**Kick-off: wall-mounted automatic capacitor bank**

Small workshops and farms on 400 V, 50 Hz supplies pay a surcharge for reactive power. Their electricians want one cabinet that they can hang up, connect and leave to correct the load by itself. We expect to sell 1,000 a year.

**Output**
- At least 42 kvar at 400 V, adjustable in increments of 9 kvar or less.
- The sites have little harmonic distortion, under 3%.
- Switching in a capacitor may draw at most 500 A peak per phase at 400 V.

**Place**
- Indoors, -5 to 40 C, IP31. Air inside at most 55 C at full output.
- At most 520 wide, 820 high and 320 mm deep, over everything that projects. At most 40 kg, for two people to lift.

**Connections, all from below**
- Feeder: 3 x 35 + 2 x 16 mm2, 28 mm over the sheath.
- Current transformer, 5 A: 2 x 2.5 mm2, 9 mm over the sheath.

**Safety**
- IEC 61439, fault current 10 kA, test voltage 2,500 V.
- Capacitors below 60 V within 90 s of switching off.
- Opened only with a key. Behind the door, no live part within reach of a finger.

**Service**
- The door opens at least 100 degrees and lifts off its hinges by hand.
- Protection and switching devices clip onto 35 mm rails to EN 60715.
- The controller sits in the door, in the 144 mm format of IEC 61554 (cut-out 138 to 139), so that a standard instrument can replace it.
- We must be able to supply spare switching devices and controllers for 15 years without depending on one supplier.

**Cost**
- Works cost at most EUR 800. Tooling has to pay back at this volume.

Processes and suppliers are open.

---

**From kvar to amperes**

Capacitors for 450 V survive a high 400 V supply, but they give less on it: 60 kvar x (400/450)² = 47.4 kvar. That draws 47,400 / (1.732 x 400) = 68.4 A. I size protection at 1.5 times the current. The main breaker must exceed 103 A, so it is a C125.

The brief leaves 40 kg for everything. The bank is estimated at 32 kg, so four iron-cored detuning reactors would have to share 8 kg, which is too little. With under 3% distortion I leave them out.

**Four steps, one contactor**

Steps of 10, 20, 10 and 20 kvar give every level from 10 to 60 in tens, or 7.9 kvar at a time on 400 V. I weigh two other splits:
- Six equal steps need six contactors. At 60 mm pitch, with the main breaker, terminals and end stops, the row is about 500 mm long. Even a cabinet at the 520 mm limit holds only a 460 mm rail.
- Three steps of 10, 20 and 30 kvar need a contactor for 34 A and a third size of can and breaker.

With four steps no contactor carries more than 22.8 A. One design serves both sizes, so each of its moulds makes 4,000 parts a year. The cost aim settles this: a smaller contactor for the 11.4 A steps would need a second set of tools. The step breakers are C20 and C40.

**Cool cans below, wires straight down**

The step breakers sit at the top, the main breaker and the contactors in the middle and the cans at the bottom, in the freshest air. Cans at the top would stand in the air that everything else has warmed.

In one row, two cans of 100 and two of 75 mm with 20 mm gaps take 410 mm. Of the widest possible plate that leaves 50 mm, and the main breaker above the feeder is 81 wide. So I stand the cans in two rows, each can under its own contactor, with at least 20 mm between their walls. The left side stays free for the feeder.

**Letting 75 W out of an IP31 box**

Sealed, the cabinet is estimated to run 21 K above the room, or 61 C, over the limit. It therefore breathes through 50 floor slots of 2.2 x 100 mm and 36 louvres high in the right wall. The slots have about 110 cm2 of free area. The louvres open downward by 2.3 mm, so neither opening passes the 2.5 mm probe. The estimated rise falls to 12 K. A thermostat cuts controller and coils at 60 C.

**Charging a can without a bang**

An empty can on a stiff supply is nearly a short circuit. A choke in every lead would add mass and carry current all the time. Instead, each contactor has light leading contacts that charge the can through resistance wire and then open again.

Each wire is 192 mm of 0.5 mm2 nichrome: 1.12 x 0.192 / 0.5 = 0.43 ohm. Two lie in series in each pole, so the peak is 327 V / 0.86 ohm = 380 A, or 438 A if 50 V of the wrong sign is left.

The leading gap is 2.8 mm and the main gap 4 mm. At 0.4 m/s the leading contacts are 3 ms ahead. A large can charges with a time constant of 315 uF x 0.86 ohm = 0.27 ms, so it is full by then.

A magnet draws the leading plunger along with the armature. After 4.2 mm the plunger meets the arc cover, the magnet lets go and springs open the leading contacts. The armature goes on to 6 mm, which gives the main contacts 2 mm of overtravel.

**The contactor's materials**

Each pole breaks twice, with silver tin oxide tips inside steel arc shields. The copper bridge has at least 6.4 mm2 under its spring seat: 22.8 / 6.4 = 3.6 A/mm2. Housings are flame-retardant, glass-filled polyamide, moulded, because they combine chambers, guides and finger guards in one piece. Contacts are stamped, at 24,000 a year for each fixed kind. Terminal cages are sawn from brass bar and broached.

The magnet is a laminated E core with shading rings, floating in rubber.

**Cabinet and door**

I choose folded sheet. A moulded cabinet would need a tool for a part 690 mm high, which 1,000 a year does not repay within the cost aim. Laser and brake need no dedicated press tool; only the louvres and the hinges' curled knuckles need forming tools.

Back and sides are one sheet of 1.2 mm steel, with roof and floor welded in. The front edge folds into a gutter, whose lip presses 2 mm into a 6 mm foam gasket. At 10 kPa on an 8 mm lip, 2.1 m long, that is about 170 N, held by hinges and two key locks. The door is 1.5 mm steel.

The hinges lie in the gutter and let the door swing 120 degrees. Shut, the door can rise only 16.5 mm on pins of 22 mm, so nobody can unhang it without the key. Open, it lifts off.

**A controller that a standard unit can replace**

The cut-out is 138 mm square and the bezel 144. Two boards, 35 mm apart, keep display and mains apart. Bezel and case are moulded in flame-retardant PC-ABS. Two clamps press on the inside of the door, so the controller needs no other holes in it.

**What we buy**

Cans, breakers, fuse, thermostat, terminals, rails, duct, glands and fasteners are catalogue items. The cans are ordered with resistors that bring them under 50 V in 60 s. Contactor and controller are ours, for the sake of the spares.

**Order of assembly**

1. Weld and coat body and door.
2. Build contactors, distribution block and controller on the bench. Give the cans their leads there too.
3. Fit rails, duct, earth bar and shelf to the mounting plate, clip on the devices, bolt down the cans and wire up.
4. Nut the loaded plate onto four studs in the body and close the cable entry.
5. Fit locks and controller to the door, hang it, and connect loom and earth.

**Check against the brief**

- Output: met, 47.4 kvar (at least 42) in increments of 7.9 (at most 9).
- Inrush: 438 A at worst by calculation, under the 500 A allowed, but only if the leading contacts are still closed when the main ones touch. That isn't shown yet; see the weak spots.
- Size: met, 462 x 740 x 290 mm over louvres, glands and locks, within 520 x 820 x 320.
- Mass: estimated at 32 kg, to be weighed.
- Air inside: estimated at 52 C in a 40 C room, to be tested, as is working at -5 C. IP31: to be tested.
- Cables: met, by glands for 22 to 32 and 7 to 13 mm.
- Fault current: the breakers are rated 10 kA; the assembly is to be tested, as are IEC 61439 and 2,500 V.
- Discharge: met by the cans' specification, under 50 V in 60 s where 60 V in 90 s is asked.
- Key and finger safety: the door needs a key; the covers are to be tested with the finger probe.
- Door: met as drawn, 120 degrees, and it lifts off by hand once its loom and earth wire are undone. Missed is the stay that must take a push on the open door.
- Rails: met. Controller cut-out: drawn at 138 mm, the very bottom of 138 to 139, so cutting tolerance and paint can make it too small. It must be enlarged to 138.5.
- Spares: met for the contactors, whose design is ours; to be tested for the controller, whose electronic components need second sources.
- Cost: not costed. One contactor design and folded sheet serve it. Whether the moulds and stamping tools pay back at 1,000 a year has to be worked out from quotes.

Weak spots, of which the first two stay open and I accept the others:
- The magnet is estimated to let go at 21 to 24 N, against 15.6 N of springs just before release (2 x 2.93 + 3 x 3.25). Testing must confirm that margin.
- The plunger lets go only 0.2 mm after the main contacts touch, and 0.1 mm of wear on each main tip uses that up. Tolerances and wear have to be added up, and the plunger's travel of 4.2 mm lengthened to cover them.
- The rear cans come out only after the front ones.
- The door has no interlock, only its locks.

**An open door that strains its hinges**

The model has no stay for the open door, and a push of 50 N on its edge at the stop is estimated to yield the metal locally at the hinges, so it must not be leant on. Before release it needs a stay that takes such a push before the hinges do, yet lets the door open at least 100 degrees and lift off by hand. This need is missed.

The push turns the door with 50 N x 0.453 m = 22.6 N m, so a stay that pulls 100 mm from the hinge pins has to carry 226 N. Still to be worked out are its anchors on door and body, a length that stops the door between 100 and 120 degrees, its way past gasket, loom and devices as the door shuts, and an end that the hand can unhook.

design.py (build123d, millimetres) builds the pieces and their assembly, and ends with product, the parts list, where each made piece names the folder of its shop programs. Its other words: bodies: what moves as one, the first standing still; joins: how the copies of a body hold; joints: a tree, each at 0 in the pose drawn; stops: copies that meet at the end of a range; followers: pushed along until they touch; springs: their two ends; order: each copy with the way it comes from, and how far; show: about six seconds of the product at work; stands: false if it is held, hung or bolted down; mounted: what a wall, door or bench holds; yearly: how many are made in a year; spec: the ratings, loads, sizes and flows of such a product; drives: what moves each axis; tools: tool points with their payload; harnesses: wires and cables with their ends, holds and runs, cut to length. Part 1 of 5:

FILE: design.py
"""Wall-mounted automatic capacitor bank: 10 + 20 + 10 + 20 kvar at 450 V, for 400 V 50 Hz.

Pieces are drawn as seen from the front: x to the right, y up, z toward the viewer.
"""

import math

from build123d import *


# ---- Cabinet; depths count back from the door's face
WIDTH, HEIGHT, DEPTH = 460, 690, 280
MID_Z = 50 + HEIGHT / 2  # the glands hang 50 under the floor
BODY_T = 1.2  # sheet and inner bend radius
BODY_FRONT = 25
GUTTER, LIP = 26, 8  # from the outside to the opening; the lip that meets the gasket
DOOR_T, DOOR_DEPTH = 1.5, 22
HINGE_FLANGE = 20  # shorter on the hinge side, where it swings through the gutter
GASKET_W, GASKET_T, GASKET_SQUEEZE, GASKET_CORNER = 12, 6, 2, 4
LIP_FRONT = DOOR_T + GASKET_T - GASKET_SQUEEZE
WALL_HOLE, WALL_HOLES = 8.5, (380, 610)
DOOR_RAIL_X, DOOR_RAIL_L, DOOR_RAIL_FOOT, DOOR_RAIL_WEB = 190, 600, 11.5, 20
DOOR_RAIL_HOLE, DOOR_RAIL_HOLE_AT, DOOR_RAIL_PITCH, DOOR_RAIL_HOLES = 6, 13, 25, 23

# ---- Cooling air: in through the floor, out high in the right wall; no opening passes the 2.5 mm probe of IP3X
INTAKE_SLOT, INTAKE_PITCH, INTAKE_SLOTS, INTAKE_DEPTH = (100, 2.2), 8, 50, 92
LOUVRE_L, LOUVRE_W, LOUVRE_H, LOUVRE_PITCH, LOUVRES = 100, 6, 3.5, (108, 9), (2, 18)
LOUVRE_PLATE, LOUVRE_LAP, LOUVRE_AT = (234, 186), 10, (155, 245)  # its size, its lap on the wall, its depth and level

# ---- Lift-off hinges in the right gutter
HINGE_INSET, HINGE_DEPTH, HINGE_LEVELS = 7.3, 13.4, (240, -240)
HINGE_X = WIDTH / 2 - HINGE_INSET
KNUCKLE_H, KNUCKLE_BORE, KNUCKLE_CURL = 60, 5.2, 280
BODY_LEAF_T, BODY_LEAF_H, BODY_LEAF_FOOT, KNUCKLE_ROOM = 2, 120, 11, 6
DOOR_LEAF_T, DOOR_LEAF_FOOT, DOOR_LEAF_LEAN = 2.5, 13, 5.5
PIN_D, PIN_PRESS, PIN_UP, PIN_DOWN, COLLAR_D, COLLAR_H = 5, 0.08, 22, 18, 9, 2  # the free end is longer than the shut door can be lifted
PIN_NOSE, PIN_LEAD = (1, 2), (0.4, 1.5)  # tapers at the free and the pressed end: across, along
DOOR_SWING, DOOR_LIFT = 120, 30

# ---- Cable entry in the floor
GLAND_DEPTH, GLAND_WINDOW, GLAND_PLATE, GLAND_PLATE_T, GLAND_GASKET_T = 210, (396, 66), (424, 104), 2, 3
GLAND_STUD_PITCH, GLAND_STUD_ROWS, GLAND_STUD_HOLE = (130, 86), (4, 2), 6.6
GLAND_PLAY, GLAND_RING, GLAND_CORNER = 0.3, 1, 5
GLAND_SPACER = (5.3, 10, 1)  # on the studs' flanges, they stop the plate with the foam squeezed by a third
FEEDER_GLAND = dict(x=-146, d=40, thread=15, spanner=53, high=46, hexagon=11, neck=46.3, seal=39.4, bore=32, cable=28, nut=50, nut_h=9.5)
CT_GLAND = dict(x=178, d=20, thread=9, spanner=25, high=27, hexagon=6.5, neck=21.2, seal=17.2, bore=13, cable=9, nut=26, nut_h=6)

# ---- Quarter-turn locks, double-bit key
LOCK_X, LOCK_LEVEL, LOCK_TURN = 55.5 - WIDTH / 2, HEIGHT / 2 - 141, 90
LOCK_W, LOCK_H, LOCK_PROUD, LOCK_FLAT, LOCK_END, LOCK_WALL = 31, 46, 10, 27, 5, 2
LOCK_RIBS, LOCK_SCOOP_W = 4, 19
LOCK_BOSS = 23.4
LOCK_HOLE, LOCK_HOLE_FLATS, BARREL_D, BARREL_FLATS = 22.5, 20.2, 22, 20
SPINDLE_HEAD, KEYWAY_D, KEYWAY_SLOT, KEYWAY_PIN, KEYWAY_DEEP = 19, 12.5, 4.5, 5, 5.5
SPINDLE_D, SPINDLE_PLAY, SPINDLE_SEAT, SPINDLE_SQUARE = 14, 0.2, 2.1, 8
REAR_JOURNAL, JOURNAL_L, SPINDLE_LEAD, SPINDLE_CORE, SPINDLE_TAPPED, SPINDLE_DRILLED = 13.5, 3, 0.4, 4.6, 12, 15
WAVE_OD, WAVE_ID, WAVE_T, WAVE_H, O_RING_CORD, O_RING_BORE, O_RING_ROOM = 18.6, 15.3, 0.25, 0.4, 1.5, 16.4, 2  # pressed flat, the washer is the spindle's thrust ring
CAM_DEPTH = BODY_FRONT + BODY_T
CAM_T, CAM_W, CAM_REACH, CAM_WING, CAM_RAMP, CAM_RAMP_ANGLE = 3, 16, 42, 14, 14, 12
LOCK_NUT, LOCK_NUT_H, BARREL_NECK = 27, 5, 1
BARREL_END, SPINDLE_TAIL = 0.1 - CAM_DEPTH, 0.2 - CAM_DEPTH - CAM_T
SPINDLE_UNDER, SPINDLE_FACE = SPINDLE_SEAT + WAVE_H, LOCK_PROUD - 0.3
CONE_FROM, CONE_TO = SPINDLE_SEAT - O_RING_ROOM - JOURNAL_L, BARREL_END + JOURNAL_L  # between the two journals

# ---- Controller: IEC 61554, bezel 144 in a cut-out of 138; levels count from the door's face
CONTROLLER_AT = (WIDTH / 2 - 118, HEIGHT / 2 - 180)
BEZEL, CUTOUT, BEZEL_H, FACE, FACE_Z, SHELL = 144, 138, 7.5, 135, 6, 2
OVERLAY_T = 0.3
DISPLAY_AT, DISPLAY_CUT, WINDOW, WINDOW_T = (-25.5, 22), (40, 16), (43, 19), 1
DISPLAY, DIGIT_PITCH, DIGIT, DIGIT_SLANT, SEGMENT = (40.2, 12.8, 7), 10.16, (5.5, 10), 8, 1
STEP_LAMP_X, STEP_LAMP_ROWS, STEP_LAMP_PITCH = 11, (29.5, 13.5), 7.8
MODE_LAMP_X, MODE_LAMP_Y, MODE_LAMP_PITCH = -48, 5, 14.5
KEY_X, KEY_Y, KEY_PITCH = 19.5, -32.5, 16
STEP_LAMPS = [(STEP_LAMP_X + STEP_LAMP_PITCH * i, y) for y in STEP_LAMP_ROWS for i in range(6)]
MODE_LAMPS = [(MODE_LAMP_X + MODE_LAMP_PITCH * i, MODE_LAMP_Y) for i in range(4)]
LAMPS, LAMP_D, LAMP_HOLE, LAMP_SPACER = STEP_LAMPS + MODE_LAMPS, 3, 3.3, 5
KEYS, KEY_D, KEY_PLAY, KEY_PROUD, KEY_TRAVEL = [(KEY_X + KEY_PITCH * i, KEY_Y) for i in range(3)], 11.5, 0.4, 0.5, 0.25
KEY_FLANGE, KEY_STEM = (KEY_D + 2, 1), 2.5
FACE_PLAY = 0.4  # behind the face, for the tolerances of switches and display
SWITCH_W, SWITCH_BODY, SWITCH_H, SWITCH_BUTTON = 6, 3.5, 5, 3.5
CASE, CASE_WALL, CASE_EDGE, CASE_LIP, CASE_BOSS, CASE_BOSS_D, CASE_WELL = 137, 2.4, 1.5, 2.5, 7, 10, 7
SPIGOT_DEEP, SPIGOT_WALL, SKIRT_WALL = 16, 1.6, 1.4  # the bezel's spigot passes the cut-out
BOARD, BOARD_T, BOARD_CORNER, BOARD_GAP = 128, 1.6, 2, 35
BOARD_HOLE, BOARD_HOLE_PITCH, BEZEL_RIB, BEZEL_RIB_H, LAMP_WELL = 3.2, (58, 96), 1.1, 3, 4.3
BOARD_HOLES = [(i * BOARD_HOLE_PITCH[0], j * BOARD_HOLE_PITCH[1] / 2) for j in (-1, 1) for i in (-1, 0, 1)]
DISPLAY_BOARD_Z = FACE_Z - SHELL - FACE_PLAY - DISPLAY[2] - BOARD_T
POWER_BOARD_Z = DISPLAY_BOARD_Z - BOARD_GAP - BOARD_T
CASE_RIM, CASE_BACK = -SPIGOT_DEEP - 0.7, POWER_BOARD_Z - CASE_BOSS - SHELL
HEADER_PITCH, HEADER_W, HEADER_X, HEADER_Y = 5.08, 8.6, BOARD_HOLE_PITCH[0] / 2, 54
HEADER_OFFSET = 0.5  # from a header's pins to the middle of its body
HEADERS = {"J1": ((-HEADER_X, -HEADER_Y), 3), "J2": ((HEADER_X, -HEADER_Y), 2),  # place and ways: 230 V supply, current transformer
           "J3": ((HEADER_X, HEADER_Y), 7), "J4": ((-HEADER_X, HEADER_Y), 7)}  # a common and six steps each
CT_LINK_Y, CT_LINK_PITCH, CT_LINK_HOLE = -33, 7.8, 1.75  # the wire that threads the board's current transformer
STACK_AT, STACK_SIZE, STACK_SOCKET_H, STACK_WAYS = (32, -1), (25.4, 5), 8.5, (10, 2)
VENT, VENT_PITCH, VENTS = (2, 16), (7, 60), (11, 2)
CLAMP_T, CLAMP_W, CLAMP_X, CLAMP_SCREW_X, CLAMP_HEEL_X = 2, 20, 69.5, 58, 46
JACK_X, JACK_L, JACK_FLANGE_Z, JACK_EDGE = 76, 30, -27, 6  # the screws that press on the door's inside
CLAMP_SCREWS = [(-CLAMP_SCREW_X, 0), (CLAMP_SCREW_X, 0)]
JACK_SCREWS = [(-JACK_X, 0), (JACK_X, 0)]

# ---- Mounting plate; levels count up from the cabinet's middle
PLATE_W, PLATE_H, PLATE_T, PLATE_EDGE, PLATE_OFF, PLATE_NOTCH = 400, 630, 2, 13, 15, 24
PLATE_DEPTH = DEPTH - BODY_T - PLATE_OFF - PLATE_T
PLATE_STUD_LEVEL, PLATE_STUD_HOLE, LOWER_STUDS_X, UPPER_STUDS_X = 260, 9.5, (-183, 183), (-94.5, 183)  # a socket reaches the upper left nut between the wires
PLATE_STUDS = [(x, -PLATE_STUD_LEVEL) for x in LOWER_STUDS_X] + [(x, PLATE_STUD_LEVEL) for x in UPPER_STUDS_X]
RAIL_L, RAIL_W, RAIL_H, RAIL_T, RAIL_TROUGH = 400, 35, 7.5, 1, 27  # EN 60715
RAIL_SLOT, RAIL_SLOT_PITCH, RAIL_SCREWS_X = (15, 5.3), 25, (-150, 0, 150)
UPPER_ROW, LOWER_ROW = 198, 40
BRACKET_H, BRACKET_W, BRACKET_TOP, BRACKET_SPAN, BRACKET_HOLES = 43, 25, 60, 98, 82
UPPER_RAIL, LOWER_RAIL = BRACKET_H + RAIL_H, RAIL_H  # the rails' faces, out from the plate
POWER_DUCT = dict(x=0, level=290, long=360, wide=40, deep=100, screws=(-150, 0, 150))
DUCT_WALL, DUCT_SLOT, DUCT_PITCH, DUCT_SILL, DUCT_BEAD = 1.5, 8, 12.5, 12, (0.6, 3)
FIRST_STEP_X, STEP_PITCH = -68, 60
STEPS_X = [FIRST_STEP_X + STEP_PITCH * i for i in range(4)]
MAIN_X, NEUTRAL_X, CT_BLOCK_X = -150, -102.5, 171
FEED_X, FUSE_X, THERMOSTAT_X = -143, 148.5, 175
END_STOP, END_STOP_X = (7, 44, 32), (-194.2, 195.5)
EARTH_BAR, EARTH_BAR_AT, EARTH_FIXING, EARTH_TAPS = (20, 100, 5), (-180, -150), 80, 30

# ---- Capacitors on their shelf
SHELF_LEVEL, SHELF_X, SHELF_W, SHELF_D, SHELF_LIP, SHELF_KERB = -290, 27, 284, 200, 16, 12
CHEEK_H, CHEEK_LOW, EAR_W, SHELF_BOLT_INSET, SHELF_BOLT_LEVELS = 110, 18, 26, 16, (25, 95)
CAN_H, CAN_STUD, CAN_STUD_L, CAN_HOLE = 200, 12, 16, 13
LINE_VOLTS, LINE_AMPS, CAN_VOLTS, CT_AMPS = 400, 68, 450, 5
SMALL_CAN, LARGE_CAN = dict(kvar=10, d=75, out=152), dict(kvar=20, d=100, out=62)
CANS = [SMALL_CAN, LARGE_CAN, SMALL_CAN, LARGE_CAN]
CAN_BLOCK, CAN_POLE, CAN_MOUTH, CAN_CLAMP, CAN_POST = (48, 32, 32), 15, 16, (11, 18, 16), 6

# ---- Rail devices; z counts from the rail's face
FOOT_RECESS, FOOT_SLOT, FOOT_H, HOOK_REACH, CATCH_REACH = 35.3, 1.2, 4.5, 2, 1.2  # for an EN 60715 rail
HOOK_W, HOOK_X, CATCH_T, CATCH_SPAN, CATCH_W = 9, 19.7, 1.2, 46, 8
HOOK_T, HOOK_WALL, HOOK_TAPER, CATCH_POST, CATCH_SLIT = 2, 2.4, 10, (3, 6), 1.6
HOOK_MOUTH = FOOT_SLOT + HOOK_REACH * math.tan(math.radians(HOOK_TAPER))  # the hooks open toward their tips, so the foot swings off the lip
RELEASE_T, RELEASE_OUT, RELEASE_EYE = 2.4, 8, (4.5, 3)
NOSE, SHOULDER, NOSE_Z, MOUTH_Z, MOUTH_DEEP = 45, 44, 68, 20, 3  # DIN 43880
MAIN_BREAKER, STEP_BREAKER, FUSE_HOLDER = dict(pole=27, high=90), dict(pole=17.8, high=85), dict(pole=17.5, high=80)
LEVER_Z, LEVER_HUB, LEVER_REACH, LEVER_THROW = 64, 7, 18, 70
FUSE_D, FUSE_L, FUSE_CAP, FUSE_Z, FUSE_NOSE_Z = 10.3, 38, 10, 36, 60  # IEC 60269, 10 x 38
NEUTRAL_BLOCK, CT_BLOCK, CT_POLE = (12.2, 56, 48), (40, 60, 32), 16
NEUTRAL_OUTLET, NEUTRAL_OUTLET_PITCH, NEUTRAL_OUTLET_COUNT = 4.4, (5.2, 8), (2, 3)
CT_STRAP = (10, 50)
THERMOSTAT, THERMOSTAT_POLE, THERMOSTAT_DIAL, THERMOSTAT_OPENS = (33, 60, 36), 10, (18, 2), 60
CT_NOSE, CT_NOSE_H, CT_COVER_T, CT_COVER_ROOM, CT_BEAD = 52, 4, 1.2, 6, (0.5, 1.5)

# ---- Distribution block: every clamp is worked through the cover, and no opening passes a finger
BAR_W, BAR_H, BAR_HALF, BAR_PITCH, BAR_BITE = 25, 30, 25, 32, 1
BAR_Z = 7  # the clearance from the live bars to the earthed rail
FEED_W, FEED_L, FEED_H, FEED_WALL, FEED_RIB_Y, FEED_SCREW_Y, FEED_PILOT = 95, 72, BAR_Z + BAR_H, 2, 23, 32, 14
FEED_SEAT, FEED_END_SEAT, FEED_END_RIB, FEED_BEAM_GAP = 12, 2, 12, 5.6
BAR_TIERS = [(BAR_HALF, 15, 7, 3), (7, BAR_H, 21, 2)]  # end, top, level and number of outlets; a key reaches the lower screws between the upper wires
BAR_OUTLET, BAR_OUTLET_PITCH, BAR_OUTLET_DEEP, BAR_SCREW_INSET = 5.2, 8.5, 12, 6
BAR_INLET, BAR_INLET_Z, BAR_INLET_DEEP, BAR_RUN_OUT = 9, 17, 16, 1.3
OUTLET_PORT, INLET_PORT = 8.8, 14.5  # they pass the collars of DIN 46228-4 ferrules for 10 and 35 mm2
OUTLET_KEY_HOLE, INLET_KEY_HOLE = 3, 5.5
KEY_COLLAR_H, KEY_COLLAR_T = 4.5, 1.5  # they keep a finger 6.5 from the bars, through the air and along the surface

# ---- Capacitor contactor: shell and travel; z counts from the rail's face
K_W, K_L, K_EARS, K_WALL, K_CORNER = 54, 86, 106, 2, 1
K_SPLIT, K_FLANGE, K_SCREW_Y, K_RIB = 28, 3.5, 48, 1.5
POLE = 17
POLES = (-POLE, 0, POLE)
STROKE, MAIN_GAP, LEAD_GAP, LEAD_STROKE = 6, 4, 2.8, 4.2
FIT, PILOT, PILOT_DEEP, PASS, BOSS = 0.4, 2.5, 8.5, 3.2, 6.4  # play of moulded guides; holes and bosses for 2.9 screws
SMALL_PILOT, SMALL_PILOT_DEEP, SMALL_PASS, SMALL_BOSS = 1.85, 5.7, 2.4, 5  # for 2.2 screws
TONGUE_WINDOW_Y, TONGUE_WINDOW_L = -31, 14
PEG_D, PEG_H, PEG_PLAY, PEG_X = 3, 2.5, 0.2, 10  # pegs locate the housing on the base, and the early-make block on the arc cover

# ---- Its magnet: the core floats on a pin in two rubber buffers, which the bobbin holds down
CORE_T, CORE_L, CORE_BACK, CORE_LEG, CORE_TONGUE = 20, 56, 8, 8, 16
CORE_ROOM = CORE_T + 0.8  # whatever goes round a stack: its 40 sheets stray by up to 0.5
CORE_H, ARMATURE_H, CORE_FLOAT = 22, 21, 0.5
PAD_W, PAD_L, PAD_T = 19, 26, 2
CORE_PIN, BUFFER_T, BUFFER_W, BUFFER_SQUEEZE = (3, 32), 6, 10, 1
CORE_Z = K_WALL + PAD_T
ARMATURE_TOP = CORE_Z + CORE_H + STROKE + ARMATURE_H
RING_T, RING_POLE, RING_SUNK, RESIDUAL_GAP = 1.2, 4.5, 2, 0.15
RING_SLOT, RING_STAKED = (1.3, 1.7), 0.9  # a dovetail: its mouth and its floor; the height of the copper that is upset in it
BOBBIN, BOBBIN_FLANGE, BOBBIN_WALL, COIL, COIL_CORNER = (44, 39, 18), 1.5, 1.2, (42.5, 38), 10.5
BOBBIN_Z = CORE_Z + CORE_BACK + CORE_FLOAT
BOBBIN_TOP, BOBBIN_LIP_W, BOBBIN_LIP_H = BOBBIN_Z + BOBBIN[2], 10, 3
COIL_TURNS, COIL_WIRE, COIL_VOLTS, COIL_AMPS = 2400, 0.212, 230, 0.07
OPEN_PULL, SEALED_PULL = 16, 220  # newtons at 230 V, with a hot coil
COIL_STRIP_W, COIL_STRIP_TO, COIL_TAG_W, COIL_TAG_Y = 7, 52, 3, 35
COIL_STRIPS_X = (-13, 21)  # a screwdriver reaches them between the power wires and the damping coils
STRIP_T, HOOD, COIL_BOSS = 1.5, (12, 11, 9), 7.9
RETURN_SPRING = dict(outer=30, wire=1.2, fitted=ARMATURE_TOP - CORE_BACK - BOBBIN_TOP, free=25, coils=2)

# ---- Its main poles
CROSSBAR, CHEEK_T, CARRIER_PIN, GUIDE_T, GUIDE_FROM = (46, 10, 3), 2.6, (3, 26), 1.8, 16
CROSSBAR_TOP, CROSSBAR_STOP = ARMATURE_TOP + CROSSBAR[2], 4.5
DECK_Z = CROSSBAR_TOP + CROSSBAR_STOP
STRAP_Z, STRAP_W, STRAP_T, STRAP_FROM, STRAP_TO, STRAP_SUNK = DECK_Z + K_WALL, 10, 2.5, 9, 38.5, 1
STRAP_SCREW_Y, STRAP_PILOT, STRAP_BOSS_H = 24.3, 7.6, 6.8
TIP_D, TIP_T, TIP_Y, TERMINAL_Y = 6, 1, 14, 34
CAGE, CAGE_FLOOR, CAGE_WINDOW, CAGE_TONGUE = (14, 8, 18), 2.5, (5.3, 8), 5  # a box clamp round the strap's tongue, for ferrules 12 long and up to 10 mm2
CAGE_Z, POWER_SIDE = STRAP_Z - CAGE_FLOOR, (CAGE_TONGUE - STRAP_W) / 2
CAGE_TOP, CAGE_FACE = CAGE_Z + CAGE[2], TERMINAL_Y + CAGE[1] / 2
DAMPING_AT, DAMPING_BORE, DAMPING_DEEP, DAMPING_SCREW_Z = (4, 32.5), 2.5, 9, CAGE_TOP - 4  # the damping wire has a clamp of its own in the cage
DAMPING_TAPPED, DAMPING_DRILLED = 5.8, 6.6
THREAD_COLLAR = 1.3
BRIDGE_Z = STRAP_Z + STRAP_T + 2 * TIP_T + MAIN_GAP
BRIDGE, BRIDGE_NECK, PIP = (8, 35, 1.5), 6, (3, 0.8)
CONTACT_SPRING = dict(outer=5.5, wire=0.55, fitted=10, free=13, coils=6)
POST_W, POST_GUIDE, POST_STEM = 12, 4.5, (4, 5)
WINDOW_TOP = BRIDGE_Z + BRIDGE[2] + CONTACT_SPRING["fitted"]
POST_TOP = WINDOW_TOP + K_WALL
STEM_TOP = POST_TOP + POST_STEM[1]
CHANNEL, ARC_VENT, BARRIER_Y = 15, 1.2, 28.7
FERRULE_PORT, END_VENT = 5.6, (3, 13)  # openings in the ends of the chambers, too narrow for a finger
ARC_FROM, ARC_TO, SHIELD_T, SHIELD_ARCH, SHIELD_FOOT, SHIELD_SLOT = 10, 21, 0.8, 5, 8, 1.5
SHIELD_H = 15  # it ends 8 under the rim of the walls between the poles, for the creepage from phase to phase
SMALL_POCKET = 4.9  # under the M3 terminals
MAIN_ACCESS, DAMPING_ACCESS, COIL_ACCESS, LEAD_ACCESS = 4, 4, 6, 5.5  # holes for the key, the damping wire's ferrule and the screwdriver
COVER_Z = POST_TOP + 1
COVER_SCREWS, COVER_PILOT = [(POLE / 2, 24.5), (-POLE / 2, -24.5)], 11

# ---- Its early-make block
KEEPER, KEEPER_SHANK, KEEPER_NECK, MAGNET = (14, 2), (2, 5), (1.5, 1.1), (10, 5)
KEEPER_TAPPED, KEEPER_DRILLED, KEEPER_LEAD = 5.6, 6.2, 0.3
MAGNET_Z = STEM_TOP + KEEPER[1]
BLOCK_Z, BLOCK_W, BLOCK_L = COVER_Z + K_WALL, 53, 60
BLOCK_DECK = MAGNET_Z + MAGNET[1] + K_WALL
LEAD_Z, LEAD_W, LEAD_FROM, LEAD_TO, LEAD_FIXING_Y, LEAD_SCREW_Y = BLOCK_DECK + K_WALL, 7, 5.5, 23.5, 14, 20
LEAD_TIP_D, LEAD_TIP_T, LEAD_TIP_Y = 4, 0.8, 8
PLUNGER_BAR, PLUNGER_POST, PLUNGER_SEAT, LEAD_BRIDGE = (41, 7, 2), 4.4, (2, 7), (7, 21, 1)
PLUNGER_SPRING = dict(outer=5, wire=0.4, fitted=BLOCK_DECK - PLUNGER_BAR[2] - BLOCK_Z + 1, free=12.5, coils=6)
LEAD_SPRING = dict(outer=5.8, wire=0.4, fitted=6, free=10.6, coils=3)  # 2.5 N on a bridge from its first touch
LEAD_BRIDGE_Z = LEAD_Z + STRIP_T + 2 * LEAD_TIP_T + LEAD_GAP
LEAD_SPRING_Z = LEAD_BRIDGE_Z + LEAD_BRIDGE[2]
PLUNGER_TOP, LEAD_WASHER = LEAD_SPRING_Z + LEAD_SPRING["fitted"], (2.7, 6, 0.5)
LEAD_CUP, LEAD_POCKET = (7.9, 7.9, 3.5), 4
LEAD_SKEW, LEAD_PORT, LEAD_PORT_X = 22, (7, 5.5), 3.7  # the damping wire's fork slides under its screw through a port, aslant
LID_Z = 119
FLAG, FLAG_WINDOW, FLAG_X, FLAG_SUNK = (2, 5), (2.8, 5.8), 22, 2
FLAG_TOP = LID_Z + K_WALL + STROKE
MAIN_WIRE_GAP, FORK_T = 3.5, 0.8  # the room that a ferrule and a fork take under their screws

# ---- Wiring
BODY_EARTH, DOOR_EARTH = (100, -200), (150, -200)  # depth and level on the right wall; x and level on the door
MAIN_EARTH = (180, EARTH_BAR_AT[1] - EARTH_TAPS / 2)
CLIP_D, CLIP_W, CLIP_T, CLIP_SCREW, CLIP_END, CLIP_SPACER = 12, 10, 1.2, 14, 19, 8
WALL_CLIPS, DOOR_CLIP = [(165, 144), (92, 64)], (130, 10)
TIE_LEVEL, TIE_PAD, TIE_BRIDGE, TIE_SLOT = BODY_EARTH[1] - 2 * DOOR_RAIL_PITCH, (19, 1.5), (9, 4.5), (4, 1.5)  # ties take the door bond's bending off its lugs
LOOM_LEVEL, LOOM_TIE_X = 125, 55  # the coil wires are tied to the plate above the contactors

# ---- Mouldings, fasteners and holes in general
DRAFT, ROOT_R = 0.6, 0.5
STUD_FLANGE, STUD_NECK, WASHER_T, LUG_T = 1, 2, 1.6, 1
PLATE_STUD, EARTH_STUD, GLAND_STUD, CLIP_STUD = (8, 30), (6, 16), (5, 12), (4, 20)  # thread and length
FEEDER_BOLT, BOND_BOLT, SHELF_BOLT, CAM_BOLT, PLATE_SCREW, OUTLET_SCREW, INLET_SCREW = (8, 16), (6, 12), (6, 12), (6, 12), (5, 10), (4, 6), (8, 8)
TOOTHED_WASHER, CLINCH_SHANK = (10, 0.6), 0.9
CLINCH_HOLES, CLINCH_BODIES = {4: 5.4, 5: 6.4, 6: 8.7}, {4: (7.9, 2), 5: (8.7, 2), 6: (11, 4)}
CLEARANCE, INSERT_HOLES, INSERT_L = {3: 3.4, 4: 4.5, 5: 5.5, 6: 7}, {3: 4, 4: 5}, 6
SPRING_WASHERS = {6: (6.1, 11.8, 1.6), 8: (8.1, 14.8, 2), 12: (12.2, 21.1, 2.5)}  # DIN 127 B
MAIN_SCREW, DAMPING_SCREW = (5, 10), (3, 5)
SMALL_TERMINAL, CLAMP_WASHER_T = (3, 6, 6.4, 6.4), 1  # thread, length and the two sides of the clamp washer
SHORT_SCREW, LID_SCREW, SMALL_SCREW = (2.9, 9.5), (2.9, 45), (2.2, 6.5)  # for plastics
PITCHES, DRILL_POINT, JIG_DRILL_POINT = {2: 0.4, 3: 0.5, 4: 0.7, 5: 0.8, 6: 1, 8: 1.25, 12: 1.75}, 140, 118

UP = (Align.CENTER, Align.CENTER, Align.MIN)
CUT = Mode.SUBTRACT
BOTH = (-1, 1)


# ======== Sketches


def pads(z, wide, long, *centres, r=0):
    """Rectangles on the level z."""
    with BuildSketch(Plane.XY.offset(z)) as sketch:
        with Locations(*(centres or [(0, 0)])):
            RectangleRounded(wide, long, r) if r else Rectangle(wide, long)
    return sketch.sketch


def discs(z, d, *centres):
    """Circles on the level z."""
    with BuildSketch(Plane.XY.offset(z)) as sketch:
        with Locations(*(centres or [(0, 0)])):
            Circle(d / 2)
    return sketch.sketch


def outline(plane, *corners):
    """A polygon that faces the way of its plane."""
    area = sum(a[0] * b[1] - a[1] * b[0] for a, b in zip(corners, corners[1:] + corners[:1]))
    with BuildSketch(plane) as sketch:
        Polygon(*(corners if area > 0 else corners[::-1]), align=None)
    return sketch.sketch


def hexagon(z, flats):
    with BuildSketch(Plane.XY.offset(z)) as sketch:
        RegularPolygon(flats / 2, 6, major_radius=False)
    return sketch.sketch


def double_d(z, d, flats, *centres):
    with BuildSketch(Plane.XY.offset(z)) as sketch:
        with Locations(*(centres or [(0, 0)])):
            Circle(d / 2)
            with GridLocations(flats + d, 0, 2, 1):
                Rectangle(d, d, mode=CUT)
    return sketch.sketch


def folded(plane, t, *middle):
    """The section of a sheet along its middle line, bent with an inner radius of one thickness."""
    points = [Vector(p) for p in middle]
    ways = [(b - a).normalized() for a, b in zip(points, points[1:])]
    turns = list(zip(ways[:1] + ways, ways + ways[-1:]))
    shifts = [Vector(-(a + b).Y, (a + b).X) * (t / 2 / (1 + a.dot(b))) for a, b in turns]
    sides = {side: [p + s * side for p, s in zip(points, shifts)] for side in BOTH}
    with BuildSketch(plane) as sketch:
        Polygon(*sides[-1], *sides[1][::-1], align=None)
        for side in BOTH:
            for corner, (a, b) in list(zip(sides[side], turns))[1:-1]:
                fillet(sketch.vertices().sort_by_distance(corner)[0], t if a.cross(b).Z * side > 0 else 2 * t)
    return sketch.sketch


def drafted(sketch, amount, taper=DRAFT, mode=Mode.ADD, plane=Plane.XY):
    """Extrudes a sketch in the part being built, narrowing by the mould's draft."""
    solids = [Solid.extrude_taper(face, (0, 0, abs(amount)), taper) for face in sketch.faces()]
    level = Plane.XY.offset(sketch.vertices()[0].Z)
    add([plane * (solid if amount > 0 else solid.mirror(level)) for solid in solids], mode=mode)


def round_inside_corners(builder, radius=ROOT_R):
    """Fillets every sharp hollow edge that the moulding has so far; seats and windows are cut afterwards."""
    sides = {}
    for face in builder.faces():
        for edge in face.edges():
            sides.setdefault(edge, []).append((face.normal_at(edge @ 0.5), edge % 0.5))
    fillet([edge for edge, ((first, along), *others) in sides.items() if any(first.cross(second).dot(along) < -0.5 for second, _ in others)], radius)


def drill_point(d, angle=DRILL_POINT):
    return d / 2 / math.tan(math.radians(angle / 2))


def drilled(d, deep, angle=DRILL_POINT):
    """A blind hole from the origin downward, which ends in the drill's point."""
    with BuildPart() as hole:
        revolve(outline(Plane.XZ, (0, 0), (d / 2, 0), (d / 2, -deep), (0, -deep - drill_point(d, angle))), Axis.Z)
    return hole.part


def grid(pitch, count=(2, 2)):
    return [((i - (count[0] - 1) / 2) * pitch[0], (j - (count[1] - 1) / 2) * pitch[1]) for j in range(count[1]) for i in range(count[0])]


def mirrored(*half):
    """Points on the right, led by their images on the left."""
    return [(-x, y) for x, y in half[::-1]] + list(half)


def at_poles(y, aside=0):
    """Both ends of a contactor's three poles: the line side, then the load side, which is the same turned half round."""
    return [(x + side * aside, side * y) for side in (1, -1) for x in POLES]


# ======== Cabinet


def gutter(half):
    """The middle line of the front edge: in, forward and out again."""
    wall, stand = half - BODY_T / 2, half - GUTTER + BODY_T / 2
    flange, lip = -BODY_FRONT - BODY_T / 2, -LIP_FRONT - BODY_T / 2
    return [(wall, flange), (stand, flange), (stand, lip), (half - GUTTER + LIP, lip)]


def mitre(side):
    """The share of the front edge that belongs to the roof (1) or the floor (-1)."""
    bend = 2 * BODY_T
    steps = [(GUTTER, 2 * GUTTER), (GUTTER, GUTTER - bend), (GUTTER - bend, GUTTER - bend), (bend, bend), (bend, -bend)]
    return outline(Plane.XY, *mirrored(*[(WIDTH / 2 - u, side * (HEIGHT / 2 - v)) for u, v in steps]))


def make_body_wrap():
    with BuildPart() as wrap:
        back = ((WIDTH - BODY_T) / 2, BODY_T / 2 - DEPTH)
        extrude(folded(Plane.XZ, BODY_T, *mirrored(back, *gutter(WIDTH / 2))), amount=HEIGHT / 2, both=True)
        for side in BOTH:
            extrude(mitre(side), amount=-BODY_FRONT - 2 * BODY_T, mode=CUT)
        extrude(discs(-DEPTH, WALL_HOLE, *grid(WALL_HOLES)), amount=BODY_T, mode=CUT)
        with BuildSketch(Plane.YZ.offset(WIDTH / 2)):
            with Locations((LOUVRE_AT[1], -LOUVRE_AT[0])):
                RectangleRounded(*[side - 2 * LOUVRE_LAP for side in LOUVRE_PLATE], 2, rotation=90)
        extrude(amount=-BODY_T, mode=CUT)
    return wrap.part


def louvre_hood():
    with BuildPart() as hood:
        extrude(outline(Plane.YZ, (-LOUVRE_W / 2, 0), (LOUVRE_W / 2, 0), (-LOUVRE_W / 2, LOUVRE_H)), amount=LOUVRE_L / 2, both=True)
        extrude(outline(Plane.XZ, *mirrored((LOUVRE_L / 2, 0), (LOUVRE_L / 2 - LOUVRE_H, LOUVRE_H))), amount=LOUVRE_W, both=True, mode=Mode.INTERSECT)
    return hood.part


def make_louvre_plate():
    """Its hoods stand out through the wall's window and open downward."""
    hood = louvre_hood()
    with BuildPart() as plate:
        Box(*LOUVRE_PLATE, BODY_T, align=UP)
        with GridLocations(*LOUVRE_PITCH, *LOUVRES):
            add(Pos(0, 0, BODY_T) * hood)
            add(hood, mode=CUT)
    return plate.part


def end_panel(side):
    bend = 2 * BODY_T
    with BuildPart() as panel:
        line = [((HEIGHT - BODY_T) / 2, -2 * BODY_FRONT), *gutter(HEIGHT / 2)]
        extrude(folded(Plane.YZ, BODY_T, *[(side * y, z) for y, z in line]), amount=WIDTH / 2, both=True)
        extrude(mitre(side), amount=-DEPTH, mode=Mode.INTERSECT)
        with BuildSketch(Plane.XZ.offset(-side * (HEIGHT - BODY_T) / 2)) as sheet:
            with Locations((0, -BODY_FRONT - bend)):
                Rectangle(WIDTH - 2 * BODY_T, DEPTH - BODY_T - BODY_FRONT - bend, align=(Align.CENTER, Align.MAX))
            fillet(sheet.vertices().group_by(Axis.Y)[0], BODY_T)
        extrude(amount=BODY_T / 2, both=True)
    return panel.part


def make_roof():
    return end_panel(1)


def make_floor():
    with BuildPart() as floor:
        add(end_panel(-1))
        with BuildSketch(Plane.XZ.offset(HEIGHT / 2)):
            with Locations((0, -GLAND_DEPTH)):
                RectangleRounded(*GLAND_WINDOW, GLAND_CORNER)
            with Locations((0, -INTAKE_DEPTH)), GridLocations(INTAKE_PITCH, 0, INTAKE_SLOTS, 1):
                SlotOverall(*INTAKE_SLOT, rotation=90)
        extrude(amount=-BODY_T, mode=CUT)
    return floor.part


def make_door():
    # The side flanges lap the others; each corner has a bend relief for the welder to fill
    bend, mid = 2 * DOOR_T, DOOR_T / 2
    with BuildPart() as door:
        for plane, across, along in ((Plane.XZ, WIDTH, HEIGHT), (Plane.YZ, HEIGHT, WIDTH)):
            section = folded(plane, DOOR_T, *mirrored((across / 2 - mid, -mid), (across / 2 - mid, -DOOR_DEPTH)))
            extrude(section, amount=along / 2 - bend, both=True)
        extrude(pads(-bend, DOOR_T, HEIGHT, *grid((WIDTH - DOOR_T, 0), (2, 1))), amount=bend - DOOR_DEPTH)
        extrude(pads(-bend, WIDTH - 2 * DOOR_T - FIT, DOOR_T, *grid((0, HEIGHT - DOOR_T), (1, 2))), amount=bend - DOOR_DEPTH)
        extrude(pads(-HINGE_FLANGE, DOOR_T, HEIGHT, (WIDTH / 2 - mid, 0)), amount=HINGE_FLANGE - DOOR_DEPTH, mode=CUT)
        extrude(pads(0, CUTOUT, CUTOUT, CONTROLLER_AT), amount=-DOOR_T, mode=CUT)
        extrude(double_d(0, LOCK_HOLE, LOCK_HOLE_FLATS, (LOCK_X, LOCK_LEVEL), (LOCK_X, -LOCK_LEVEL)), amount=-DOOR_T, mode=CUT)
    return door.part


def make_door_gasket():
    inset = 2 * GUTTER - LIP - GASKET_W
    with BuildPart() as gasket:
        extrude(pads(0, WIDTH - inset, HEIGHT - inset, r=GASKET_CORNER), amount=GASKET_T)
        extrude(pads(0, WIDTH - inset - 2 * GASKET_W, HEIGHT - inset - 2 * GASKET_W, r=GASKET_CORNER), amount=GASKET_T, mode=CUT)
    return gasket.part


def make_door_rail():
    mid = DOOR_T / 2
    with BuildPart() as rail:
        extrude(folded(Plane.XZ, DOOR_T, (DOOR_RAIL_FOOT, -mid), (mid, -mid), (mid, -DOOR_RAIL_WEB)), amount=DOOR_RAIL_L / 2, both=True)
        with BuildSketch(Plane.YZ):
            with Locations((0, -DOOR_RAIL_HOLE_AT)), GridLocations(DOOR_RAIL_PITCH, 0, DOOR_RAIL_HOLES, 1):
                Circle(DOOR_RAIL_HOLE / 2)
        extrude(amount=DOOR_T, mode=CUT)
    return rail.part


def add_knuckle(t, lean=0):
    """The curl about z, from which a leaf's tail leaves toward -x."""
    inner, outer = -KNUCKLE_BORE / 2, -KNUCKLE_BORE / 2 - t
    revolve(outline(Plane.YZ.rotated((0, 0, lean)), (inner, 0), (inner, KNUCKLE_H), (outer, KNUCKLE_H), (outer, 0)), Axis.Z, KNUCKLE_CURL)


def make_body_hinge_leaf():
    """A channel that seats in the gutter's corner and is welded to its wall and its floor; it spreads the door's load above and below the pin."""
    t, wall = BODY_LEAF_T, HINGE_INSET + BODY_T - GUTTER
    tail, back, floor = -(KNUCKLE_BORE + t) / 2, wall + t / 2, BODY_FRONT - HINGE_DEPTH - t / 2
    with BuildPart() as leaf:
        extrude(folded(Plane.XY, t, (0, tail), (back, tail), (back, floor), (wall + BODY_LEAF_FOOT, floor)), amount=BODY_LEAF_H)
        extrude(pads(KNUCKLE_H, 2 * KNUCKLE_ROOM, t, (0, tail)), amount=BODY_LEAF_H, mode=CUT)
        add_knuckle(t)
    return leaf.part


def make_door_hinge_leaf():
    """Its tail leans so that the heel meets the door's flange, which locates it for welding."""
    t, lean = DOOR_LEAF_T, math.radians(DOOR_LEAF_LEAN)
    mid, foot = (KNUCKLE_BORE + t) / 2, DOOR_T + t / 2 - HINGE_DEPTH
    root = (mid * math.sin(lean), -mid * math.cos(lean))
    heel = (foot, root[1] + (foot - root[0]) * math.tan(lean))
    with BuildPart() as leaf:
        extrude(folded(Plane.XY, t, root, heel, (foot, DOOR_T + DOOR_LEAF_FOOT - HINGE_INSET)), amount=KNUCKLE_H)
        add_knuckle(t, DOOR_LEAF_LEAN)
    return leaf.part


def make_hinge_pin():
    """Its lower end is knurled, to grip in the curled knuckle."""
    tight, top = (KNUCKLE_BORE + PIN_PRESS) / 2, COLLAR_H + PIN_UP
    with BuildPart() as pin:
        revolve(outline(Plane.XZ, (0, -PIN_DOWN), (tight - PIN_LEAD[0], -PIN_DOWN), (tight, PIN_LEAD[1] - PIN_DOWN), (tight, 0), (COLLAR_D / 2, 0),
                        (COLLAR_D / 2, COLLAR_H), (PIN_D / 2, COLLAR_H), (PIN_D / 2, top - PIN_NOSE[1]), (PIN_D / 2 - PIN_NOSE[0], top), (0, top)), Axis.Z)
    return pin.part


def make_gland_plate():
    with BuildPart() as plate:
        extrude(pads(0, *GLAND_PLATE, r=GLAND_CORNER), amount=GLAND_PLATE_T)
        extrude(discs(0, GLAND_STUD_HOLE, *grid(GLAND_STUD_PITCH, GLAND_STUD_ROWS)), amount=GLAND_PLATE_T, mode=CUT)
        for gland in (FEEDER_GLAND, CT_GLAND):
            extrude(discs(0, gland["d"] + GLAND_PLAY, (gland["x"], 0)), amount=GLAND_PLATE_T, mode=CUT)
    return plate.part


def make_gland_gasket():
    with BuildPart() as gasket:
        extrude(pads(0, *GLAND_PLATE, r=GLAND_CORNER), amount=GLAND_GASKET_T)
        extrude(pads(0, *GLAND_WINDOW, r=GLAND_CORNER), amount=GLAND_GASKET_T, mode=CUT)
        extrude(discs(0, GLAND_SPACER[1] + FIT, *grid(GLAND_STUD_PITCH, GLAND_STUD_ROWS)), amount=GLAND_GASKET_T, mode=CUT)
    return gasket.part


# ======== Locks


def barrel_flat(side):
    """What one of the barrel's drafted flats takes away."""
    near, long = BARREL_FLATS / 2, CAM_T - BARREL_END
    return outline(Plane.XZ, (side * near, 0), (side * BARREL_D, 0), (side * BARREL_D, -long), (side * (near - long * math.tan(math.radians(DRAFT))), -long))


def lock_hollow(grown=0):
    """The room under the lock's plate, which follows its two slopes."""
    wall = LOCK_WALL - grown
    flat, end, top = LOCK_FLAT / 2 - 1, LOCK_H / 2, LOCK_PROUD - wall
    with BuildPart() as hollow:
        drafted(pads(0, LOCK_W - 2 * wall, LOCK_H - 2 * wall, r=1), top, taper=2)
        extrude(outline(Plane.YZ, *mirrored((flat, top), (end, LOCK_END - wall - 1.5), (end, 0))), amount=LOCK_W, both=True, mode=Mode.INTERSECT)
    return hollow.part


def make_lock_housing():
    flat, end = LOCK_FLAT / 2, LOCK_H / 2
    run, fall = (end - flat) / LOCK_RIBS, (LOCK_PROUD - LOCK_END) / LOCK_RIBS
    ribs = [p for i in range(LOCK_RIBS) for p in ((flat + i * run, LOCK_PROUD - i * fall), (flat + (i + 0.5) * run, LOCK_PROUD - (i + 1) * fall))]
    with BuildPart() as housing:
        drafted(pads(0, LOCK_W, LOCK_H, r=1), LOCK_PROUD, taper=2)
        add(lock_hollow(), mode=CUT)
        drafted(discs(LOCK_PROUD, LOCK_BOSS), -LOCK_PROUD, taper=2)
        round_inside_corners(housing)
        side_view = outline(Plane.YZ, (-end, 0), (-end, LOCK_END), (-flat, LOCK_PROUD), *ribs, (end, LOCK_END), (end, 0))
        extrude(side_view, amount=LOCK_W, both=True, mode=Mode.INTERSECT)
        scoop = outline(Plane.YZ, (-flat - 0.5, LOCK_PROUD), (2 - end, LOCK_END - 0.5), (1 - end, LOCK_END + 1), (1 - end, LOCK_PROUD))
        extrude(scoop, amount=LOCK_SCOOP_W / 2, both=True, mode=CUT)
        extrude(discs(0, BARREL_D), amount=BARREL_END)  # M22 x 1.5
        with BuildSketch(Plane.XY.offset(BARREL_END)):  # the lug that stops the cam at both ends of its quarter turn
            Circle(BARREL_D / 2)
            Circle(CAM_W / 2 + 0.3, mode=CUT)
            with Locations((0, CAM_W / 2), (CAM_W / 2, 0)):
                Rectangle(BARREL_D, BARREL_D, align=(Align.MAX, Align.MAX), mode=CUT)
        extrude(amount=-CAM_T)
        for side in BOTH:
            extrude(barrel_flat(side), amount=BARREL_D, both=True, mode=CUT)
        drafted(discs(LOCK_PROUD, SPINDLE_HEAD + 0.5), SPINDLE_SEAT - LOCK_PROUD, mode=CUT)
        drafted(discs(SPINDLE_SEAT, O_RING_BORE), -O_RING_ROOM, mode=CUT)
        drafted(discs(SPINDLE_SEAT - O_RING_ROOM, SPINDLE_D + SPINDLE_PLAY), BARREL_END - SPINDLE_SEAT, mode=CUT)
    return housing.part


def spindle_casting():
    """The head for a double-bit key, the shank and the cam's square, cored from the tail."""
    front, rear = SPINDLE_D / 2, REAR_JOURNAL / 2
    with BuildPart() as casting:
        drafted(discs(SPINDLE_UNDER, SPINDLE_HEAD), SPINDLE_FACE - SPINDLE_UNDER, taper=1.2)
        drafted(discs(SPINDLE_FACE, KEYWAY_D), -KEYWAY_DEEP, taper=2.5, mode=CUT)
        drafted(pads(SPINDLE_FACE, KEYWAY_SLOT, SPINDLE_HEAD + 2), -KEYWAY_DEEP, taper=2.5, mode=CUT)
        drafted(discs(SPINDLE_FACE - KEYWAY_DEEP, KEYWAY_PIN), KEYWAY_DEEP, taper=2.5)
        round_inside_corners(casting)
        revolve(outline(Plane.XZ, (0, SPINDLE_UNDER), (front, SPINDLE_UNDER), (front, CONE_FROM), (rear, CONE_TO), (rear, -CAM_DEPTH), (0, -CAM_DEPTH)), Axis.Z)
        chamfer(casting.edges().group_by(Axis.Z)[0], SPINDLE_LEAD)  # leads it through the O-ring
        drafted(pads(-CAM_DEPTH, SPINDLE_SQUARE, SPINDLE_SQUARE, r=0.8), SPINDLE_TAIL + CAM_DEPTH, taper=1.5)
        drafted(discs(SPINDLE_TAIL, SPINDLE_CORE), -SPINDLE_TAIL, taper=1.1, mode=CUT)
    return casting.part


def make_lock_spindle():
    with BuildPart() as spindle:
        add(spindle_casting())
        add(Pos(0, 0, SPINDLE_TAIL) * Rot(180, 0, 0) * drilled(5, SPINDLE_DRILLED), mode=CUT)
        extrude(discs(SPINDLE_TAIL, 6), amount=SPINDLE_TAPPED, mode=CUT)  # M6
    return spindle.part


def make_lock_cam():
    """The wing leads the cam in behind the body's flange."""
    ramp, root = math.radians(CAM_RAMP_ANGLE), CAM_W / 2 + CAM_T
    with BuildPart() as cam:
        with BuildSketch() as arm:
            Rectangle(CAM_REACH, CAM_W, align=(Align.MAX, Align.CENTER))
            fillet(arm.vertices().sort_by_distance((-CAM_REACH, -CAM_W))[0], 4)
            Circle(CAM_W / 2)
            Rectangle(SPINDLE_SQUARE + 0.2, SPINDLE_SQUARE + 0.2, mode=CUT)
        extrude(amount=-CAM_T)
        tip = (root + CAM_RAMP * math.cos(ramp), -CAM_T / 2 - CAM_RAMP * math.sin(ramp))
        extrude(folded(Plane.YZ.offset(-CAM_REACH), CAM_T, (0, -CAM_T / 2), (root, -CAM_T / 2), tip), amount=CAM_WING)
    return cam.part


def make_lock_nut():
    return hex_nut(BARREL_D, LOCK_NUT, LOCK_NUT_H)


def make_wave_washer():
    wave = (WAVE_H - WAVE_T) / 2
    turns = [math.radians(a) for a in range(0, 360, 10)]
    rims = [Edge.make_spline([(d / 2 * math.cos(a), d / 2 * math.sin(a), wave + wave * math.cos(3 * a)) for a in turns], periodic=True) for d in (WAVE_ID, WAVE_OD)]
    with BuildPart() as washer:
        extrude(Face.make_surface_from_curves(*rims), amount=WAVE_T, dir=(0, 0, 1))
    return washer.part


def make_o_ring():
    with BuildPart() as ring:
        Torus((SPINDLE_D + O_RING_CORD) / 2, O_RING_CORD / 2)
    return ring.part

# ======== Controller


def make_controller_bezel():
    inside, board, well = FACE_Z - SHELL, DISPLAY_BOARD_Z + BOARD_T, (DISPLAY[0] + 1, DISPLAY_CUT[1] + 1)
    skirt, groove, room = BEZEL - 2 * SKIRT_WALL, FACE_Z - SKIRT_WALL, CASE - 2 * SPIGOT_WALL
    with BuildPart() as bezel:
        drafted(pads(0, BEZEL, BEZEL, r=1.5), BEZEL_H, taper=1)
        chamfer(bezel.edges().group_by(Axis.Z)[-1], 0.8)
        drafted(pads(0, skirt, skirt, r=1), groove, taper=1, mode=CUT)
        drafted(pads(groove, CASE, CASE, r=3), -SPIGOT_DEEP - groove)
        drafted(pads(inside, room, room, r=1.5), -SPIGOT_DEEP - inside, taper=-DRAFT, mode=CUT)
        drafted(pads(inside, *[side + 2 * BEZEL_RIB for side in well], DISPLAY_AT, r=1.8), -BEZEL_RIB_H, taper=1)  # walls keep each light to its own window
        drafted(pads(inside - BEZEL_RIB_H, *well, DISPLAY_AT, r=0.7), BEZEL_RIB_H, taper=1, mode=CUT)
        drafted(discs(inside, LAMP_WELL + 2 * BEZEL_RIB, *LAMPS), -BEZEL_RIB_H, taper=1)
        drafted(discs(inside, 2 * INSERT_HOLES[3], *BOARD_HOLES), board - inside, taper=1)
        round_inside_corners(bezel)
        drafted(pads(BEZEL_H, FACE + 1.5, FACE + 1.5, r=1.5), FACE_Z - BEZEL_H, taper=20, mode=CUT)
        with Locations(*[(x, y, inside - BEZEL_RIB_H) for x, y in LAMPS]):  # funnels lead the lamps into their holes
            Cone(LAMP_WELL / 2, LAMP_HOLE / 2, BEZEL_RIB_H, align=UP, mode=CUT)
        extrude(discs(board, INSERT_HOLES[3], *BOARD_HOLES), amount=inside - board, mode=CUT)
        extrude(pads(FACE_Z, WINDOW[0] + 0.2, WINDOW[1] + 0.2, DISPLAY_AT), amount=-WINDOW_T, mode=CUT)  # the overlay laps the window's edge
        extrude(pads(FACE_Z, *DISPLAY_CUT, DISPLAY_AT, r=1), amount=-SHELL, mode=CUT)
        extrude(discs(FACE_Z, LAMP_HOLE, *LAMPS), amount=-SHELL, mode=CUT)
        extrude(discs(FACE_Z, KEY_D + KEY_PLAY, *KEYS), amount=-SHELL, mode=CUT)
    return bezel.part


def make_overlay():
    with BuildPart() as overlay:
        extrude(pads(0, FACE, FACE, r=1), amount=OVERLAY_T)
        extrude(pads(0, *DISPLAY_CUT, DISPLAY_AT, r=1), amount=OVERLAY_T, mode=CUT)
        extrude(discs(0, LAMP_HOLE + 0.5, *LAMPS), amount=OVERLAY_T, mode=CUT)
        extrude(discs(0, KEY_D + KEY_PLAY, *KEYS), amount=OVERLAY_T, mode=CUT)
    return overlay.part


def make_display_window():
    with BuildPart() as window:
        extrude(pads(0, *WINDOW, r=0.5), amount=WINDOW_T)
    return window.part


def make_key():
    """Captive by its flange behind the face; the stem rests on the switch."""
    inside, top = FACE_Z - SHELL - FACE_PLAY, FACE_Z + OVERLAY_T + KEY_PROUD
    back, button = inside - KEY_FLANGE[1], DISPLAY_BOARD_Z + BOARD_T + SWITCH_H
    with BuildPart() as key:
        extrude(discs(inside, KEY_D), amount=top - inside)
        fillet(key.edges().group_by(Axis.Z)[-1], 0.4)
        extrude(discs(inside, KEY_FLANGE[0]), amount=-KEY_FLANGE[1])
        round_inside_corners(key, KEY_PLAY / 2)
        drafted(discs(back, KEY_D - 3), SHELL, taper=2, mode=CUT)
        drafted(discs(back + SHELL, KEY_STEM), button - back - SHELL, taper=2)
        round_inside_corners(key)
    return key.part


def make_controller_case():
    """A cup behind the bezel's spigot, in which its lip centres it."""
    outside, lip, floor = CASE - 0.5, CASE - 2 * SPIGOT_WALL + 0.2, CASE_BACK + SHELL
    room = outside - 2 * CASE_WALL
    with BuildPart() as case:
        drafted(pads(CASE_RIM, outside, outside, r=3), CASE_BACK - CASE_RIM, taper=1)
        fillet(case.edges().group_by(Axis.Z)[0], CASE_EDGE)
        drafted(pads(CASE_RIM, room, room, r=1.5), floor - CASE_RIM, taper=1, mode=CUT)
        drafted(discs(floor, CASE_BOSS_D, *BOARD_HOLES), CASE_BOSS, taper=1)
        drafted(discs(floor, CASE_BOSS_D, *CLAMP_SCREWS), CASE_BOSS - 1, taper=1)
        drafted(discs(CASE_BACK, CASE_WELL, *BOARD_HOLES), CASE_BOSS, taper=1, mode=CUT)
        round_inside_corners(case)
        drafted(pads(CASE_RIM, lip, lip, r=2.5), CASE_LIP, taper=1)
        drafted(pads(CASE_RIM, room, room, r=1.5), CASE_LIP, taper=-1, mode=CUT)
        extrude(discs(POWER_BOARD_Z, CLEARANCE[3], *BOARD_HOLES), amount=-SHELL, mode=CUT)
        extrude(discs(CASE_BACK, INSERT_HOLES[4], *CLAMP_SCREWS), amount=CASE_BOSS, mode=CUT)
        extrude(pads(CASE_BACK, *VENT, *grid(VENT_PITCH, VENTS), r=0.9), amount=SHELL, mode=CUT)
        for (x, y), ways in HEADERS.values():
            extrude(pads(CASE_BACK, ways * HEADER_PITCH + 3, HEADER_W + 1, (x, y + HEADER_OFFSET), r=ROOT_R), amount=SHELL, mode=CUT)
    return case.part


def bare_board():
    with BuildPart() as board:
        extrude(pads(0, BOARD, BOARD, r=BOARD_CORNER), amount=BOARD_T)
        extrude(discs(0, BOARD_HOLE, *BOARD_HOLES), amount=BOARD_T, mode=CUT)
    return board.part


def make_display_board():
    """Processor, digits, lamps and keys."""
    return bare_board()


def make_power_board():
    """Supply, voltage and current inputs, output relays."""
    with BuildPart() as board:
        add(bare_board())
        extrude(discs(0, CT_LINK_HOLE, *[(HEADER_X + side * CT_LINK_PITCH / 2, CT_LINK_Y) for side in BOTH]), amount=BOARD_T, mode=CUT)
    return board.part


def make_controller_clamp():
    """Screwed flat onto the case's back; the screw in its flange presses on the door and draws the bezel home."""
    back = CASE_BACK - CLAMP_T / 2
    with BuildPart() as clamp:
        section = folded(Plane.XZ, CLAMP_T, (CLAMP_HEEL_X, back), (CLAMP_X, back), (CLAMP_X, JACK_FLANGE_Z), (JACK_X + JACK_EDGE, JACK_FLANGE_Z))
        extrude(section, amount=CLAMP_W / 2, both=True)
        extrude(discs(back, CLEARANCE[4], (CLAMP_SCREW_X, 0)), amount=CLAMP_T, both=True, mode=CUT)
        extrude(discs(JACK_FLANGE_Z, CLINCH_HOLES[4], (JACK_X, 0)), amount=CLAMP_T, both=True, mode=CUT)
    return clamp.part


def make_display():
    wide, high, slant = DIGIT[0] - SEGMENT, (DIGIT[1] - SEGMENT) / 2, math.tan(math.radians(DIGIT_SLANT))
    with BuildPart() as display:
        Box(*DISPLAY, align=UP)
        with BuildSketch(Plane.XY.offset(DISPLAY[2])):
            with GridLocations(DIGIT_PITCH, 0, 4, 1):
                with Locations(*[(y * slant, y) for y in (-high, 0, high)]):
                    Rectangle(wide - SEGMENT - 0.2, SEGMENT)
                with Locations(*[(x + y * slant, y) for x, y in grid((wide, high))]):
                    Rectangle(SEGMENT, high - SEGMENT - 0.2, rotation=-DIGIT_SLANT)
                with Locations((DIGIT[0] / 2 + SEGMENT / 2, -high)):
                    Circle(SEGMENT / 2)
        extrude(amount=-0.3, mode=CUT)
    return display.part


def make_lamp():
    with BuildPart() as lamp:
        extrude(discs(0, LAMP_D), amount=LAMP_SPACER + 5.2)
        fillet(lamp.edges().group_by(Axis.Z)[-1], LAMP_D / 2 - 0.1)
        extrude(discs(0, LAMP_D + 0.8), amount=LAMP_SPACER + 1)
    return lamp.part


def make_switch_body():
    with BuildPart() as body:
        Box(SWITCH_W, SWITCH_W, SWITCH_BODY, align=UP)
        extrude(discs(SWITCH_BODY, SWITCH_BUTTON + 0.2), amount=-0.8 - KEY_TRAVEL, mode=CUT)
    return body.part


def make_switch_button():
    with BuildPart() as button:
        extrude(discs(SWITCH_H, SWITCH_BUTTON), amount=SWITCH_BODY - 0.8 - SWITCH_H)
    return button.part


def make_stacking_header():
    with BuildPart() as pins:
        Box(*STACK_SIZE, 2.5, align=UP)
        extrude(pads(0, 0.64, 0.64, *grid((2.54, 2.54), STACK_WAYS)), amount=BOARD_GAP - STACK_SOCKET_H + 5)
    return pins.part
